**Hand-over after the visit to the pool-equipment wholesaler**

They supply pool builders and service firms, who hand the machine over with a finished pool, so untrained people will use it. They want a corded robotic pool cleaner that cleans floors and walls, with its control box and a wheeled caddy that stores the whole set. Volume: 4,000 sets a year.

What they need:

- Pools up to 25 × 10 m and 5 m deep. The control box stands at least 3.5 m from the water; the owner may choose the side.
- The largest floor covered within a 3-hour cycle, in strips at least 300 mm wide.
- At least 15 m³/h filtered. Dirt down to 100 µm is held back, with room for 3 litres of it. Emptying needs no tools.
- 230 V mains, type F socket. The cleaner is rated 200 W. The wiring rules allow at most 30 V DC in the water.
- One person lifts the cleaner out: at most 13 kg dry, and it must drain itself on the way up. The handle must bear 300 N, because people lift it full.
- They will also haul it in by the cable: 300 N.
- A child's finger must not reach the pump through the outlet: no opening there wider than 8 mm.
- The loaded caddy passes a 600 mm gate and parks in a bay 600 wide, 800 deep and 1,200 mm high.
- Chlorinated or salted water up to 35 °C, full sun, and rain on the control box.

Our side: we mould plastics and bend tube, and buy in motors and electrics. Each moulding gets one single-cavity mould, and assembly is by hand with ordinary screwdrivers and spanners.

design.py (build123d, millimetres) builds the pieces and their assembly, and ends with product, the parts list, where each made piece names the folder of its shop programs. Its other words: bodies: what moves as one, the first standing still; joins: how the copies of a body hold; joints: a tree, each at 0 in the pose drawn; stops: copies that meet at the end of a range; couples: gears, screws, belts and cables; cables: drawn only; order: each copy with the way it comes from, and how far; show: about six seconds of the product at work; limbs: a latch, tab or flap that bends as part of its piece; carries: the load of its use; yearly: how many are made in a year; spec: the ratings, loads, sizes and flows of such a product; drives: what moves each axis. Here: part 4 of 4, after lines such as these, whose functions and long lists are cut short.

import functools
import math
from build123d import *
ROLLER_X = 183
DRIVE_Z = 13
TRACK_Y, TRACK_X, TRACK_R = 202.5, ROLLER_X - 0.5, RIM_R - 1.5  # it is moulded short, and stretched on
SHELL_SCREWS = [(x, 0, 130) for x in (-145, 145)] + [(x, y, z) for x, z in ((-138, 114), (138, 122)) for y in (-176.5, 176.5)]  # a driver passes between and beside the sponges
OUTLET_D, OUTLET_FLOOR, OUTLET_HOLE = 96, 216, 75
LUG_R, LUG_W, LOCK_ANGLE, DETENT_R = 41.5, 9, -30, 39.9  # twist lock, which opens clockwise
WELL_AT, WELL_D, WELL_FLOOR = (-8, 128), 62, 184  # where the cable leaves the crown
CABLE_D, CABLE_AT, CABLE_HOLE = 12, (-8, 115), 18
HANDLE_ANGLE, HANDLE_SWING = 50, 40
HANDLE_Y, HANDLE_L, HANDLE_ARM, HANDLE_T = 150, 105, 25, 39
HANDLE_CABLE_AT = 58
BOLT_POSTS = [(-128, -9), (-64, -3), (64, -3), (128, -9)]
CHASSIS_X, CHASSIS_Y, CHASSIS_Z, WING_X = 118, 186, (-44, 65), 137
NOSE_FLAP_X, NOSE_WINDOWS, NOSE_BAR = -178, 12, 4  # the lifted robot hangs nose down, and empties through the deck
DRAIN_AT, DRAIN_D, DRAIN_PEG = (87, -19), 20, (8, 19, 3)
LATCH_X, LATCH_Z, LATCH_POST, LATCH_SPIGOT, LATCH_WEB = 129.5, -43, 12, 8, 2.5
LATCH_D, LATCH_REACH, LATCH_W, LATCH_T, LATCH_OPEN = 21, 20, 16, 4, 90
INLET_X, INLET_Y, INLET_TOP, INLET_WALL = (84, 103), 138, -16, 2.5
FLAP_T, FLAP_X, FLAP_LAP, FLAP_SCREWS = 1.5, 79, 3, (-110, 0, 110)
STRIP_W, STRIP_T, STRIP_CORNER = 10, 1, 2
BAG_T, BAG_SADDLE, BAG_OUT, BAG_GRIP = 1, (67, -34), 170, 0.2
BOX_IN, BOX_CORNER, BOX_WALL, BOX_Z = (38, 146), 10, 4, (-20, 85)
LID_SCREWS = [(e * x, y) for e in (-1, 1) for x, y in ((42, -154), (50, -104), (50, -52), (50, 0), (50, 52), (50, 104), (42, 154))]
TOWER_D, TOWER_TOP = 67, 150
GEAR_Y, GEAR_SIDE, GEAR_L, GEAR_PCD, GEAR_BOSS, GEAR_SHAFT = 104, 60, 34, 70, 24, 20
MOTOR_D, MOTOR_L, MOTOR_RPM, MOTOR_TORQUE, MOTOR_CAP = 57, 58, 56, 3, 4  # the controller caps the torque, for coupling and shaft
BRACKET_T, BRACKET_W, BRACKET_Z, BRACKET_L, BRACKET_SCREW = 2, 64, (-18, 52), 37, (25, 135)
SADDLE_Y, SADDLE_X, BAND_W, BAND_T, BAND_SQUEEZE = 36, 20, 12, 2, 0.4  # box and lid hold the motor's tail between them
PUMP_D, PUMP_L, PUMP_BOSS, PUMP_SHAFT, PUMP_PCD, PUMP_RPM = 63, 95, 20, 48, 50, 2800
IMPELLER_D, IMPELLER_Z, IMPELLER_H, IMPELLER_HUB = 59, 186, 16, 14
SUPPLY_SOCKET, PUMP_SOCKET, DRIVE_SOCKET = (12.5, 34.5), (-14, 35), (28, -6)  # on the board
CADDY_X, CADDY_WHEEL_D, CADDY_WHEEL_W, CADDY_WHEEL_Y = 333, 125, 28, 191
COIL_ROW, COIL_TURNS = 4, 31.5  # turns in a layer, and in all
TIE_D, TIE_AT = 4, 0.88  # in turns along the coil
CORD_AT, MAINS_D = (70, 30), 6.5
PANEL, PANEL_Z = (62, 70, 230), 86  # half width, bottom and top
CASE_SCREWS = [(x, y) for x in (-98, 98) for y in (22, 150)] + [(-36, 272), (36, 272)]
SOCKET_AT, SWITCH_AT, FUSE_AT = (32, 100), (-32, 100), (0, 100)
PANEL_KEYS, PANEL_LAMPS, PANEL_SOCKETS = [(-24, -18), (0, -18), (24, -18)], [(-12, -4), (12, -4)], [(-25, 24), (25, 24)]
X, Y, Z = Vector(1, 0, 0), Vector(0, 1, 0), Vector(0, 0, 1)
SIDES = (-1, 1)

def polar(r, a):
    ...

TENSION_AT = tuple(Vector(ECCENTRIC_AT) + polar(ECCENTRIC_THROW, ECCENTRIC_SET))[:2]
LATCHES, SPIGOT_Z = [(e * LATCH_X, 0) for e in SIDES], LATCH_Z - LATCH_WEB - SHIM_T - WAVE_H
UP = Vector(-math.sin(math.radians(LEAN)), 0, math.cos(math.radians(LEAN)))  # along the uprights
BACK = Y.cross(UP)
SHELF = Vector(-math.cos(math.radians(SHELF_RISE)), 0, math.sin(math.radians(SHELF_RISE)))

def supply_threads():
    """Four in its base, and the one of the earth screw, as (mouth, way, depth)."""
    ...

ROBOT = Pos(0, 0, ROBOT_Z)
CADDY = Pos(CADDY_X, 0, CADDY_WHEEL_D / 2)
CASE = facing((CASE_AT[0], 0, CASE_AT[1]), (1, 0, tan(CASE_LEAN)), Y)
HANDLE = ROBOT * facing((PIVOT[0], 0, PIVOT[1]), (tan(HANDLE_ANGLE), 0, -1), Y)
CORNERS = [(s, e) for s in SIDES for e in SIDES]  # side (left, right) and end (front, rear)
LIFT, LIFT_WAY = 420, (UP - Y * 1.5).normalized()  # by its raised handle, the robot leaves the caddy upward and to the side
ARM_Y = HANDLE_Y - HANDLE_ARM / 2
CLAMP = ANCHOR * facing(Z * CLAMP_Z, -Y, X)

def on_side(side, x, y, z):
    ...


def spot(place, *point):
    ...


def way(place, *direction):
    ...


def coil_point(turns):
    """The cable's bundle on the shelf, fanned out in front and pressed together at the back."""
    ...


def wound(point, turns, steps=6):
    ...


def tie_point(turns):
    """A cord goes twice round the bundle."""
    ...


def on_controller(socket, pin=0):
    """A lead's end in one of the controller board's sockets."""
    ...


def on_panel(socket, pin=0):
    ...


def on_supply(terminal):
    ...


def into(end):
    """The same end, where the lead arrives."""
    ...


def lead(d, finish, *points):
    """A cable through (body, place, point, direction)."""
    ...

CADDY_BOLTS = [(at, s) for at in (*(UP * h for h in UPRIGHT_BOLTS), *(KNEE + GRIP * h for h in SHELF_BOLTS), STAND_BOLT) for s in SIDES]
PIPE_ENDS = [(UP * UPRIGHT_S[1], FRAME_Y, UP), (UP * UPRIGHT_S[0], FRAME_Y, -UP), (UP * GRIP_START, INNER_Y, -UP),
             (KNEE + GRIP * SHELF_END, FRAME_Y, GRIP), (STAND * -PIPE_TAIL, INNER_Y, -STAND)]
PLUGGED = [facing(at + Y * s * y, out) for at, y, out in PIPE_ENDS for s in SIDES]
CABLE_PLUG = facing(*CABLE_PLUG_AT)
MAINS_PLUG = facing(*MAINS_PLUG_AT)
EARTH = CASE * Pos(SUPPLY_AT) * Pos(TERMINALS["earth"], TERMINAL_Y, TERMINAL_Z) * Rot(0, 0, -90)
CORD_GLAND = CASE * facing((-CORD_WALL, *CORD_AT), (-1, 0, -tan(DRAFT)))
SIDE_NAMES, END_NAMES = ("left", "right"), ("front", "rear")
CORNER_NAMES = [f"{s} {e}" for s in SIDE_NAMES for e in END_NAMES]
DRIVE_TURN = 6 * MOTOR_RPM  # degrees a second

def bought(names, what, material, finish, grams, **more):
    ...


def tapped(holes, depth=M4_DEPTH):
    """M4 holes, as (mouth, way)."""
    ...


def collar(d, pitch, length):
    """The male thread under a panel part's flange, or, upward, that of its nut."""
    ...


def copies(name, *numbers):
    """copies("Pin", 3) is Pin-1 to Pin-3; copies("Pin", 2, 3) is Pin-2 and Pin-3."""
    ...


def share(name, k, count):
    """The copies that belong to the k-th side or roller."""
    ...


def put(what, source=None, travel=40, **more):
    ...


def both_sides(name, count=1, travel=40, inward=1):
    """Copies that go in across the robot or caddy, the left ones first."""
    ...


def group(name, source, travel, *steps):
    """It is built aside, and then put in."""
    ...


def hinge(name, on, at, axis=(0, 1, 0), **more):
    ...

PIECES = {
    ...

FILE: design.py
    **bought("Power supply", "enclosed power supply 100-240 V to 28 V 320 W, 11.4 A, with fan and terminal cover, 215 x 115 x 30", "aluminium", "aluminium", 900,
             threads=[t for *hole, depth in supply_threads() for t in tapped([hole], depth)]),
    **bought("Mains switch", "rocker switch KCD1, 250 V 6 A, snap-in, with splash cap, IP54", "PA6", "black plastic", 5),
    **bought("Fuse holder", "sealed panel fuse holder 5 x 20, 250 V, IP54, with fuse T4 A", "bakelite", "black plastic", 7, threads=collar(12, 1, -12)),
    **bought("Fuse holder nut", "panel nut M12 x 1", "PA6", "black plastic", 1, threads=collar(12, 1, 4)),
    **bought("Cable socket", "circular panel socket M20, 4 pins, 15 A, IP68", "PA6", "black plastic", 12, threads=collar(20, 1, -11)),
    **bought("Cable socket nut", "panel nut M20 x 1", "PA6", "black plastic", 2, threads=collar(20, 1, 5)),
    **bought("Cable plug", "circular cable plug, 4 pins, 15 A, IP68, on 36 m of floating cable with 2.5 mm2 cores", "PA6", "#10121e plastic", 25),
    **bought("Mains plug", "angled earthed mains plug, type F, 10 A 250 V, moulded on its cord of 3 x 0.75 mm2", "PVC", "black plastic", 35),
}

ROBOT_COPIES = {
    1: ["Chassis", "Shell", "Outlet grille", "Grille screw", "Shell grommet", "Side plate left", "Side plate right", "Motor box", "Motor box lid", "Lid O-ring", "Pump motor", "Pump head",
        "Head O-ring", "Guide vane", "Controller board", "Cable gland", "Cable gland nut", "Cable anchor", "Cable clamp", "Filter screen", "Deck seal", "Nose flap", "Nose strip"],
    2: ["Handle pin", "Handle clip", "Roller axle", "Thrust washer", "Track", "Drive gearmotor", "Motor bracket", "Motor band", "Bearing outer ring", "Shaft sleeve",
        "Pump shaft seal", "Screen screw", "Lid bolt", "Lid nut", "Anchor screw", "Clamp bolt", "Clamp nut", "Trim float", "Latch shim", "Latch spring", "Latch washer", "Latch screw"],
    4: ["Timing belt", "Eccentric", "Eccentric screw", "Bearing sleeve", "Bracket screw", "Drive shaft seal", "Head screw", "Sealing washer", "Pump motor screw, thread lock",
        "Board screw", "Drain flap", "Float washer", "Float screw"],
    8: ["Side plate bolt", "Side plate nut", "Motor box screw", "Gearmotor screw", "Gearmotor lock washer"],
    len(FLAP_SCREWS): ["Nose screw"],
    len(SHELL_SCREWS): ["Shell screw"],
    len(LID_SCREWS): ["Lid screw"],
}
DRIVE_COPIES = {"Gearmotor shaft": 1, "Coupling": 1, "Drive shaft": 1, "Bearing inner ring": 1, "Drive pulley": 1, "Set screw, thread lock": 2, "Baffle plate": 2}
ROLLER_COPIES = {"Roller tube": 1, "Roller float": 1, "Sponge": 1, "Roller wheel": 1, "Wheel flange": 1, "Flange screw": 3}
FILTER_COPIES = {"Base plate": 1, "Bag wall": 1, "Bag end": 2, "Hem cord": 1, "Inlet flap": 2, "Flap strip": 2, "Bag frame": 2, "Flap screw": 6}

BODIES = {
    "frame": [],
    "robot": [c for n, names in ROBOT_COPIES.items() for name in names for c in copies(name, n)],
    **{f"{side} drive": [c for name, n in DRIVE_COPIES.items() for c in share(name, k, n)] for k, side in enumerate(SIDE_NAMES)},
    **{f"{corner} roller": [c for name, n in ROLLER_COPIES.items() for c in share(name, k, n)] for k, corner in enumerate(CORNER_NAMES)},
    **{f"{corner} tension roller": [f"Tension roller-{k}"] for k, corner in enumerate(CORNER_NAMES, 1)},
    **{f"{corner} guide roller": [f"Guide roller-{k}"] for k, corner in enumerate(CORNER_NAMES, 1)},
    "filter": [c for name, n in FILTER_COPIES.items() for c in copies(name, n)],
    **{f"{end} latch": [f"Latch-{k}"] for k, end in enumerate(END_NAMES, 1)},
    "impeller": ["Pump motor shaft-1", "Impeller-1", "Impeller screw, thread lock-1"],
    "handle": ["Handle front-1", "Handle rear-1", "Handle grommet-1"],
    **{f"{side} caddy wheel": [f"Caddy wheel hub-{k}", f"Caddy tyre-{k}"] for k, side in enumerate(SIDE_NAMES, 1)},
}

PLATES = ["Side plate left-1", "Side plate right-1"]
PLUG_HOSTS = [*copies("Upright", 2) * 2, *["Push handle-1"] * 2, *["Shelf-1"] * 2, *["Stand-1"] * 2]
JOINS = [
    *[["Box plate-1", c, "weld"] for c in copies("Upright", 2)], ["Front stop-1", "Cradle-1", "weld"],
    *[[c, host, "press"] for c, host in zip(copies("Tube plug", len(PLUGGED)), PLUG_HOSTS)],
    *[[c, "Caddy axle-1", "clamp"] for c in copies("Axle clip", 4)],
    ["Carrying loop half-1", "Carrying loop half-2", "weld"], ["Handle front-1", "Handle rear-1", "weld"],  # ultrasonic, with no energy directors drawn
    ["Mains switch-1", "Control cover-1", "snap"], ["Key film-1", "Control cover-1", "glue"],
    ["Outlet grille-1", "Shell-1", "snap"],  # a twist lock with two detents and two stops
    ["Shell grommet-1", "Shell-1", "snap"],
    *[[c, "Motor box-1", "press"] for c in [*copies("Bearing outer ring", 2), *copies("Drive shaft seal", 4)]],
    *[[c, "Pump head-1", "press"] for c in copies("Pump shaft seal", 2)],
    *[[f"Motor band-{k}", f"Drive gearmotor-{k}", "press"] for k in (1, 2)],
    *[[f"Bearing inner ring-{k}", f"Drive shaft-{k}", "press"] for k in (1, 2)],
    # The next four lines are light fits: keys and ridges carry what torque there is, and their neighbours shut them in
    ["Guide vane-1", "Pump head-1", "press"],
    *[[f"Baffle plate-{k + 1}", f"Drive pulley-{k // 2 + 1}", "press"] for k in range(4)],
    *[[f"{name}-{k + 1}", f"Roller tube-{k + 1}", "press"] for k in range(4) for name in ("Sponge", "Roller float", "Roller wheel")],
    *[[c, plate, "press"] for k, plate in enumerate(PLATES) for c in (*share("Bearing sleeve", k, 2), f"Shaft sleeve-{k + 1}")],
    *[[c, "Chassis-1", "snap"] for c in copies("Drain flap", 4)], ["Deck seal-1", "Chassis-1", "glue"],
    *[[c, "Bag wall-1", "sew"] for c in copies("Bag end", 2)],
    ["Bag wall-1", "Base plate-1", "clamp"],  # the elastic cord draws the hem onto the rim
]

IDLERS = {"roller": (ROLLER_X, 0), "tension roller": TENSION_AT, "guide roller": BOLT_POSTS[3]}
JOINTS = [
    {"name": "lift out", "type": "slide", "on": "frame", "moves": "robot", "at": spot(ROBOT), "axis": list(LIFT_WAY), "range": [0, LIFT],
     "loose": True, "after": {"handle": HANDLE_SWING}},  # it only lies in the cradle, and hangs nose down once it is lifted
    *[hinge(f"{side} drive", "robot", spot(on_side(s, 0, TRACK_Y, DRIVE_Z))) for s, side in zip(SIDES, SIDE_NAMES)],
    *[hinge(f"{corner} {name}", "robot", spot(on_side(s, e * x, TRACK_Y, z))) for name, (x, z) in IDLERS.items() for (s, e), corner in zip(CORNERS, CORNER_NAMES)],
    *[hinge(f"{end} latch", "robot", spot(ROBOT, *at, LATCH_Z), (0, 0, 1), holds_by=[f"Latch shim-{k}", f"Latch-{k}"])
      for k, (at, end) in enumerate(zip(LATCHES, END_NAMES), 1)],
    {"name": "filter out", "type": "slide", "on": "robot", "moves": "filter", "at": spot(ROBOT, 0, 0, CHASSIS_Z[0]), "axis": [0, 0, -1], "range": [0, BAG_OUT],
     "loose": True, "holds_by": ["Latch-1", "Base plate-1"],  # loose only once both latches are turned, with the robot on its back
     "after": {"handle": HANDLE_SWING, "lift out": LIFT, "front latch": LATCH_OPEN, "rear latch": LATCH_OPEN}},
    hinge("impeller", "robot", spot(ROBOT, 0, 0, IMPELLER_Z), (0, 0, 1)),
    hinge("handle", "robot", spot(HANDLE), (0, -1, 0), range=[0, HANDLE_SWING]),
    *[hinge(f"{side} caddy wheel", "frame", spot(CADDY, 0, s * CADDY_WHEEL_Y, 0)) for s, side in zip(SIDES, SIDE_NAMES)],
]


def belt_couples(k):
    """A belt from the side's pulley turns the roller and its tension roller; the track turns the guide roller."""
    corner, drive, pulley, belt = CORNER_NAMES[k], f"{SIDE_NAMES[k // 2]} drive", f"Drive pulley-{k // 2 + 1}", f"Timing belt-{k + 1}"
    return [
        {"follows": f"{corner} roller", "drive": drive, "between": [f"Roller wheel-{k + 1}", pulley], "belt": belt},
        {"follows": f"{corner} tension roller", "drive": drive, "between": [f"Tension roller-{k + 1}", pulley], "belt": belt, "crossed": True},
        {"follows": f"{corner} guide roller", "drive": f"{corner} roller", "between": [f"Guide roller-{k + 1}", f"Roller wheel-{k + 1}"], "belt": f"Track-{k // 2 + 1}"},
    ]


# ---- Order of assembly
CASE_OUT, CASE_UP, CORD_WAY, HANDLE_BACK = (Vector(way(place, v)) for place, v in ((CASE, Z), (CASE, Y), (CORD_GLAND, Z), (HANDLE, Z)))


def each_side(steps):
    return [step for k, s in enumerate(SIDES) for step in steps(k, Y * s)]


def fit_shaft(k, out):
    """The bearing is pressed up to the shaft's shoulder first; the seals follow last, and meet nothing but the cone of their land."""
    shaft = group(f"{SIDE_NAMES[k]} shaft", out, 70, put(f"Drive shaft-{k + 1}"), put([f"Bearing outer ring-{k + 1}", f"Bearing inner ring-{k + 1}"], -out, 30))
    return [*shaft, put(f"Set screw, thread lock-{2 * k + 2}", -Z, 50), *[put(c, out, 80) for c in share("Drive shaft seal", k, 2)]]


def fit_gearmotor(k, out):
    return group(
        f"{SIDE_NAMES[k]} gearmotor", -Z, 90, put([f"Drive gearmotor-{k + 1}", f"Gearmotor shaft-{k + 1}"]), put(f"Motor band-{k + 1}", -out), put(f"Motor bracket-{k + 1}", out),
        put(share("Gearmotor lock washer", k, 4), out), put(share("Gearmotor screw", k, 4), out), put(f"Coupling-{k + 1}", out), put(f"Set screw, thread lock-{2 * k + 1}", -Z, 20))


def fit_pulley(k, out):
    return group(f"{SIDE_NAMES[k]} pulley", out, 50, put(f"Drive pulley-{k + 1}"), *[put(c, -Y * e, 30) for c, e in zip(share("Baffle plate", k, 2), SIDES)])


def fit_tensioner(k):
    out = Y * CORNERS[k][0]
    return group(f"tensioner {k + 1}", out, 50, put(f"Eccentric-{k + 1}"), put(f"Tension roller-{k + 1}", -out, 50))


def fit_roller(k, out):
    return group(
        f"roller {k + 1}", out, 240, put(f"Roller tube-{k + 1}"), put(f"Sponge-{k + 1}", -out, 175), put(f"Roller float-{k + 1}", out, 160),
        put(f"Roller wheel-{k + 1}", out, 20), put(f"Wheel flange-{k + 1}", out, 20), put(share("Flange screw", k, 3), out, 20))


def fit_axle(end):
    rollers = each_side(lambda k, out: fit_roller(2 * k + end, out))
    return group(f"{END_NAMES[end]} axle", -Z, 120, put(f"Roller axle-{end + 1}"), put(f"Thrust washer-{end + 1}", Y, 245), *rollers)


def fit_side_plate(k, out):
    return group(f"{SIDE_NAMES[k]} side", out, 60, put(PLATES[k]), put([*share("Bearing sleeve", k, 2), f"Shaft sleeve-{k + 1}"], -out, 20))


def fit_caddy_wheel(k, out):
    return [put([f"Caddy wheel hub-{k + 1}", f"Caddy tyre-{k + 1}"], out, 60), put(f"Axle washer-{k + 1}", out, 20)]


PUMP_UNIT = group(
    "pump", Z, 120, put("Pump head-1"), put(["Pump motor-1", "Pump motor shaft-1"], -Z, 60), put(copies("Sealing washer", 4), Z),
    put(copies("Pump motor screw, thread lock", 4), Z), put("Pump shaft seal-1", Z, 50), put("Pump shaft seal-2", Z, 50))
MOTOR_UNIT = group(
    "motor unit", -Z, 270, put("Motor box-1"), put("Cable gland-1", Z), put("Cable gland nut-1", -Z, 120),
    put("Controller board-1", -Z, 120), put(copies("Board screw", 4), -Z, 120), put("Head O-ring-1", Z, 10), *PUMP_UNIT, put(copies("Head screw", 4), Z),
    *each_side(fit_gearmotor),  # all four leads are plugged in first, while the gearmotors lie beside the open box
    put(copies("Bracket screw", 4), -Z, 100), *each_side(fit_shaft),
    *group("lid", -Z, 20, put("Motor box lid-1"), put("Lid O-ring-1", Z, 10)), put(copies("Lid screw", len(LID_SCREWS)), -Z, 25),
    put(copies("Lid bolt", 2), -Z, 25), *each_side(lambda k, out: [put(f"Lid nut-{k + 1}", path=[[0, 0, 8.5], list(out * 30)])]),
    put("Cable anchor-1", Z, 50), put(copies("Anchor screw", 2), Z, 50), put(copies("Clamp bolt", 2), Y, 20), put("Cable clamp-1", -Y, 20), put(copies("Clamp nut", 2), -Y, 15),
    put(copies("Trim float", 2), Z, 120), put(copies("Float washer", 4), Z, 90), put(copies("Float screw", 4), Z, 90),
    put("Guide vane-1", Z, 60), put("Impeller-1", Z), put("Impeller screw, thread lock-1", Z),
    put("Filter screen-1", -Z, 120), put(copies("Screen screw", 2), -Z, 20))
TOP = group(
    "top", Z, 190, put("Shell-1"), put("Shell grommet-1", Z, 50),
    *group("float handle", Z, 80, put("Handle rear-1"), put("Handle front-1", -HANDLE_BACK, 20), put("Handle grommet-1", -Y)),
    *both_sides("Handle pin", travel=50, inward=-1), put(copies("Handle clip", 2), -Z, 20))
FILTER = group(
    "filter", -Z, BAG_OUT, put("Base plate-1"), put(copies("Inlet flap", 2), Z), put(copies("Flap strip", 2), Z), put(copies("Flap screw", 6), Z),
    put(copies("Bag frame", 2), Z), *group("bag", Z, BAG_OUT, put("Bag wall-1"), *both_sides("Bag end", travel=20), put("Hem cord-1", in_place="threaded")))
CLEANER = [
    put("Chassis-1"), put("Deck seal-1", Z, 30), *both_sides("Drain flap", 2, 15), put("Nose flap-1", -Z, 20), put("Nose strip-1", -Z, 20), put(copies("Nose screw", 3), -Z, 20),
    *MOTOR_UNIT, *both_sides("Motor box screw", 4, 25), *each_side(fit_pulley), *both_sides("Guide roller", 2), *[step for k in range(4) for step in fit_tensioner(k)],
    *fit_axle(0), *fit_axle(1), put(copies("Timing belt", 4), in_place="wound"), put(copies("Track", 2), in_place="wound"),  # endless; the belts go on slack
    *each_side(fit_side_plate), *both_sides("Side plate bolt", 4, 70), *both_sides("Side plate nut", 4, 6, -1),
    *both_sides("Eccentric screw", 2, 60, -1),  # each eccentric is turned until its belt is taut, and locked
    *TOP, put(copies("Shell screw", len(SHELL_SCREWS)), -Z, 160), put("Outlet grille-1", Z, 30, turn={"at": [0, 0, 0], "axis": [0, 0, 1], "angle": LOCK_ANGLE}),
    put("Grille screw-1", Z, 20), *FILTER,
    *[put(copies(name, 2), -Z, 20) for name in ("Latch", "Latch shim", "Latch spring", "Latch washer", "Latch screw")]]
KEY_PANEL = group(
    "panel", CASE_OUT, 30, put("Control cover-1"), put(["Mains switch-1", "Fuse holder-1", "Cable socket-1", "Key film-1"], CASE_OUT, 50),
    put(["Fuse holder nut-1", "Cable socket nut-1", "Panel board-1"], -CASE_OUT), put(copies("Panel board screw", 4), -CASE_OUT, 30), put("Cover gasket-1", -CASE_OUT, 10))
CONTROL_BOX = group(
    "control box", CASE_OUT, 30, put("Control case-1"), put("Power supply-1", CASE_OUT, 70),
    put(copies("Supply lock washer", 4), -CASE_OUT, 20), put(copies("Supply screw", 4), -CASE_OUT, 20),
    put("Cord gland-1", CORD_WAY, 20), put("Cord gland nut-1", -CORD_WAY, 15), *[put(f"Earth {name}-1", CASE_OUT, 55) for name in ("lug", "lock washer", "screw")],
    *group("loop", CASE_UP, 60, put("Carrying loop half-1"), put("Carrying loop half-2", -CASE_OUT, 10)), put(copies("Loop screw", 2), CASE_OUT),
    *KEY_PANEL, put(copies("Cover screw", len(CASE_SCREWS)), -CASE_OUT, 80))
ORDER = [
    put("Box plate-1"), *both_sides("Upright", travel=20), put(copies("Hinge bracket", 2), BACK, 70),
    *each_side(lambda k, out: [put(copies("Blind rivet", 4)[k::2], out, 15)]),
    *group("cradle", -X, 60, put("Cradle-1"), put("Front stop-1", Z, 30)), *both_sides("Hinge bolt", travel=50), *both_sides("Hinge nut", travel=20, inward=-1),
    put("Stand-1", -Z, 90), put("Push handle-1", UP, 140), put("Shelf-1", SHELF, 80),
    *each_side(lambda k, out: [put(copies("Frame bolt", len(CADDY_BOLTS))[k::2], out, 70), put(copies("Frame nut", len(CADDY_BOLTS))[k::2], -out, 20)]),
    *[put(share("Tube plug", k, 2), out, 15) for k, (_, _, out) in enumerate(PIPE_ENDS)],
    put("Caddy axle-1", -Y, 400), *each_side(fit_caddy_wheel), put(copies("Axle clip", 4), Z, 40),
    *CONTROL_BOX, put(copies("Box plate screw", 4), -CASE_OUT, 25),
    {"group": "cleaner", "steps": CLEANER}, put("@cleaner", path=[list(UP * 88), [-520, 0, 0]]),
    put("Mains plug-1", Y, 80), put("Cable plug-1", Z, 60),  # the cable passes gland and grommets as they are fitted, and gets its plug last
]

# ---- Cables: each point is a place and a heading
LEAD_Z = BRACKET_Z[1] - 4
GLAND_END, CORD_END = (*CABLE_AT, BOX_Z[1] - 7), ("frame", CORD_GLAND, (0, 0, -12), -Z)


def in_robot(*points):
    return [("robot", ROBOT, *point) for point in points]


def in_case(*points):
    return [("frame", CASE, *point) for point in points]


def in_air(*points):
    return [("frame", Pos(), *point) for point in points]


FLOATING_CABLE = lead(  # 32 of its 36 m are drawn
    CABLE_D, "#3f9dcd rubber", *in_robot((GLAND_END, Z), ((*CABLE_AT, WELL_FLOOR), Z), ((38, 106, 228), (1, -0.2, 0)), ((108, 84, 203), (1, -0.1, -0.4))),
    *[("handle", HANDLE, (ARM_Y + s * 16, HANDLE_CABLE_AT, 0), X) for s in SIDES],
    *in_air(((160, 196, 440), (-0.25, 0, 1)), ((118, 180, 610), (-0.2, -0.05, 1)), ((108, 178, 700), (-0.2, 0, 1))),
    *wound(coil_point, COIL_TURNS), ("frame", CABLE_PLUG, (0, 0, 0), Z))
MAINS_CORD = lead(  # slung round the left upright and across to the right one
    MAINS_D, "black rubber", into(CORD_END), ("frame", CORD_GLAND, (0, 0, 22), Z),
    *in_air(((266, -174, 317), (-1, -0.1, 0.6)), ((205, -170, 381), (-0.35, 0.1, 1)), ((190, -166, 425), (-0.5, 0.2, 1)), ((168, -146, 452), (-0.2, 0.9, 0.6)),
            ((182, -112, 466), (0.7, 0.5, 0.6)), ((201, -100, 515), (0, 0.1, 1)), ((184, -88, 534), (-0.7, 0.6, -0.2)), ((178, -10, 488), (0.05, 1, -0.4)),
            ((172, 136, 458), (0, 1, -0.15)), ((184, 176, 420), (0, 0.2, -1))),
    ("frame", MAINS_PLUG, (0, 0, 0), Z))
ROBOT_LEADS = [
    lead(4, "black rubber", *in_robot((GLAND_END, -Z), ((-8, 85, 58), -Y), ((-4, SADDLE_Y, LEAD_Z), -Y), ((-8, -30, LEAD_Z), -Y)), into(on_controller(SUPPLY_SOCKET))),
    *[lead(2.5, colour, on_controller(PUMP_SOCKET, 2 * s),
           *in_robot(((7 + 7 * s, -32, LEAD_Z), (0.6 * (s - 1), 1, 0)), ((20 * s, 0, TOWER_TOP - PUMP_L - 4), (0, 1, 0.5))))
      for s, colour in zip(SIDES, ("red rubber", "black rubber"))],
    *[lead(3.5, "white rubber", on_controller((-s * DRIVE_SOCKET[0], DRIVE_SOCKET[1])),
           *in_robot(((s * 24, -64, 45), (-0.4 * s, 1, 0)), ((s * 16, -SADDLE_Y, 43), Y), ((s * 18, 0, 28), (-0.5 * s, 0, -1)), ((s * 4, s * (GEAR_Y - GEAR_L - MOTOR_L), DRIVE_Z), Y * s)))
      for s in SIDES],
]
CASE_LEADS = [
    lead(2.5, "brown rubber", CORD_END, *in_case(((-66, 74, 44), (1, 0.3, 0.3)), ((-20, 88, 45), (1, 0.6, 0)), ((*FUSE_AT, PANEL_Z - 30), Z))),
    lead(2.5, "brown rubber", *in_case(((FUSE_AT[0] - 5, FUSE_AT[1], PANEL_Z - 26), -X), ((SWITCH_AT[0], SWITCH_AT[1] + 3.5, PANEL_Z - 17), Z))),
    lead(2.5, "brown rubber", *in_case(((SWITCH_AT[0], SWITCH_AT[1] - 3.5, PANEL_Z - 17), -Z), ((-38, 60, 50), -Y)), into(on_supply("live"))),
    lead(2.5, "blue rubber", CORD_END, *in_case(((-72, 52, 38), (1, -0.5, 0.3))), into(on_supply("neutral"))),
    lead(2.5, "green rubber", ("frame", EARTH, (17, 0, 1.65), X), *in_case(((-36, 19, 26), -X), ((-76, 40, 30), (-0.4, 1, 0))), into(CORD_END)),
    *[lead(2.8, colour, on_supply(terminal), *in_case(((14 + pin, 70, 46), Y), ((pin - 20, 180, 46), Y)), into(on_panel(PANEL_SOCKETS[0], pin)))
      for terminal, pin, colour in (("plus", 2, "red rubber"), ("minus", -2, "black rubber"))],
    lead(5, "black rubber", on_panel(PANEL_SOCKETS[1]), *in_case(((30, 160, 46), -Y), ((*SOCKET_AT, PANEL_Z - 16), Z))),
]

FLAP_BOX = [[STRIP_W / 2 + 1, -INLET_Y - 4, -1], [40, INLET_Y + 4, 3]]

product = {
    "name": "Robotic pool cleaner with caddy",
    "yearly": 4000,
    "pieces": PIECES,
    "bodies": BODIES,
    "joins": JOINS,
    "joints": JOINTS,
    "stops": [{"joint": "handle", "at": 0, "between": ["Handle rear-1", "Shell-1"]}, {"joint": "handle", "at": HANDLE_SWING, "between": ["Handle front-1", "Shell-1"]},
              {"joint": "filter out", "at": 0, "between": ["Base plate-1", "Chassis-1"]}],
    "couples": [couple for k in range(len(CORNERS)) for couple in belt_couples(k)],
    "limbs": [  # suction opens the inlets and shuts the drains; out of the pool, the water's weight does the opposite
        *[{"name": f"{end} inlet flap", "of": f"Inlet flap-{k}", "box": FLAP_BOX,
           "at": spot(ROBOT, e * (FLAP_X + STRIP_W / 2 + 1), 0, INLET_TOP + FLAP_T), "axis": [0, -e, 0], "range": [0, 60]}
          for k, (e, end) in enumerate(zip(SIDES, END_NAMES), 1)],
        *[{"name": f"{corner} drain flap", "of": f"Drain flap-{k}", "box": [[-DRAIN_D, -DRAIN_D, -1], [DRAIN_D, DRAIN_PEG[1] - 4, 3]],
           "at": spot(ROBOT, e * DRAIN_AT[0], s * (CHASSIS_Y + FLAP_T), DRAIN_AT[1] + DRAIN_PEG[1] - 4), "axis": [s, 0, 0], "range": [0, 18]}
          for k, ((s, e), corner) in enumerate(zip(CORNERS, CORNER_NAMES), 1)],
        {"name": "nose flap", "of": "Nose flap-1", "box": FLAP_BOX, "at": spot(ROBOT, NOSE_FLAP_X + STRIP_W / 2 + 1, 0, CHASSIS_Z[1] - FLAP_T), "axis": [0, 1, 0], "range": [0, 30]}],
    "drives": [
        *[{"joint": f"{side} drive", "by": [f"Drive gearmotor-{k}", f"Gearmotor shaft-{k}"], "rated": MOTOR_TORQUE, "peak": MOTOR_CAP, "speed": DRIVE_TURN}
          for k, side in enumerate(SIDE_NAMES, 1)],
        {"joint": "impeller", "by": ["Pump motor-1", "Pump motor shaft-1"], "rated": 0.35, "peak": 0.7, "speed": 6 * PUMP_RPM},
    ],
    # Rails: 230 V from the mains plug through fuse and switch to the power supply, whose case is earthed; 28 V, 11.4 A from the supply through
    #   the panel board, the socket and the floating cable (two cores of 2.5 mm2 and an RS-485 pair) to the controller board; 5 V and 3.3 V are made on the boards.
    # All three drives at their rating draw 8 A, and the cable's 0.5 ohm leaves them 24 V. Peak torques are for starting and turning, under half speed:
    #   the controller starts the motors in turn, and holds the rail under 10 A.
    # Left and right gearmotor: one H-bridge each (3.6 A peak, held to 1.6 A for the cap on torque) and two encoder inputs, by a six-core lead each.
    # Pump motor: low-side switch with shunt and freewheel diode, by a red and a black lead. Tilt sensor and thermistor sit on the controller board.
    # There is no brake and no stop button: the mains switch cuts all drives. The panel board has a header for the receiver of the optional remote control
    "cables": [FLOATING_CABLE, MAINS_CORD, *ROBOT_LEADS, *CASE_LEADS, lead(TIE_D, "white plastic", *wound(tie_point, 2, 8))],
    "order": ORDER,
    "carries": [{"on": ["Shelf-1"], "newtons": 42}],  # the coil of cable
    "show": [
        {"move": {"handle": HANDLE_SWING}, "seconds": 0.5},
        {"move": {"lift out": LIFT / 3}, "seconds": 0.7},
        {"move": {"left drive": -2 * DRIVE_TURN, "right drive": -2 * DRIVE_TURN, "impeller": 3600, "front inlet flap": 60, "rear inlet flap": 60}, "seconds": 2, "steady": True},
        {"move": {"left drive": -DRIVE_TURN, "right drive": -3 * DRIVE_TURN, "impeller": 5400}, "seconds": 1, "steady": True},
        {"move": {"left drive": 0, "right drive": -2 * DRIVE_TURN, "impeller": 7200}, "seconds": 1, "steady": True},
        {"move": {"lift out": 0, "front inlet flap": 0, "rear inlet flap": 0}, "seconds": 0.7},
        {"move": {"handle": 0}, "seconds": 0.5},
    ],
    "spec": {
        "grams": 19000,
        "volts": 230, "watts": 200, "depth_m": 5, "use": "wet, outdoor",
        "flows": [{"of": "water", "in": spot(ROBOT, sum(INLET_X) / 2, 0, CHASSIS_Z[0]), "out": spot(ROBOT, polar(20, 15) + Z * (OUTLET_FLOOR + 10)),
                   "open": {"front inlet flap": 60, "rear inlet flap": 60}}],
        # the robot hangs on its handle, still full of water; and it is hauled to the edge of the pool by its cable
        "loads": [{"on": "Handle rear-1", "newtons": 300, "way": way(HANDLE, Y), "at": spot(HANDLE, 0, HANDLE_L - HANDLE_ARM, 5)},
                  {"on": "Cable clamp-1", "newtons": 300, "way": list(Z), "at": spot(CLAMP, 0, 0, CABLE_D)}],
    },
}
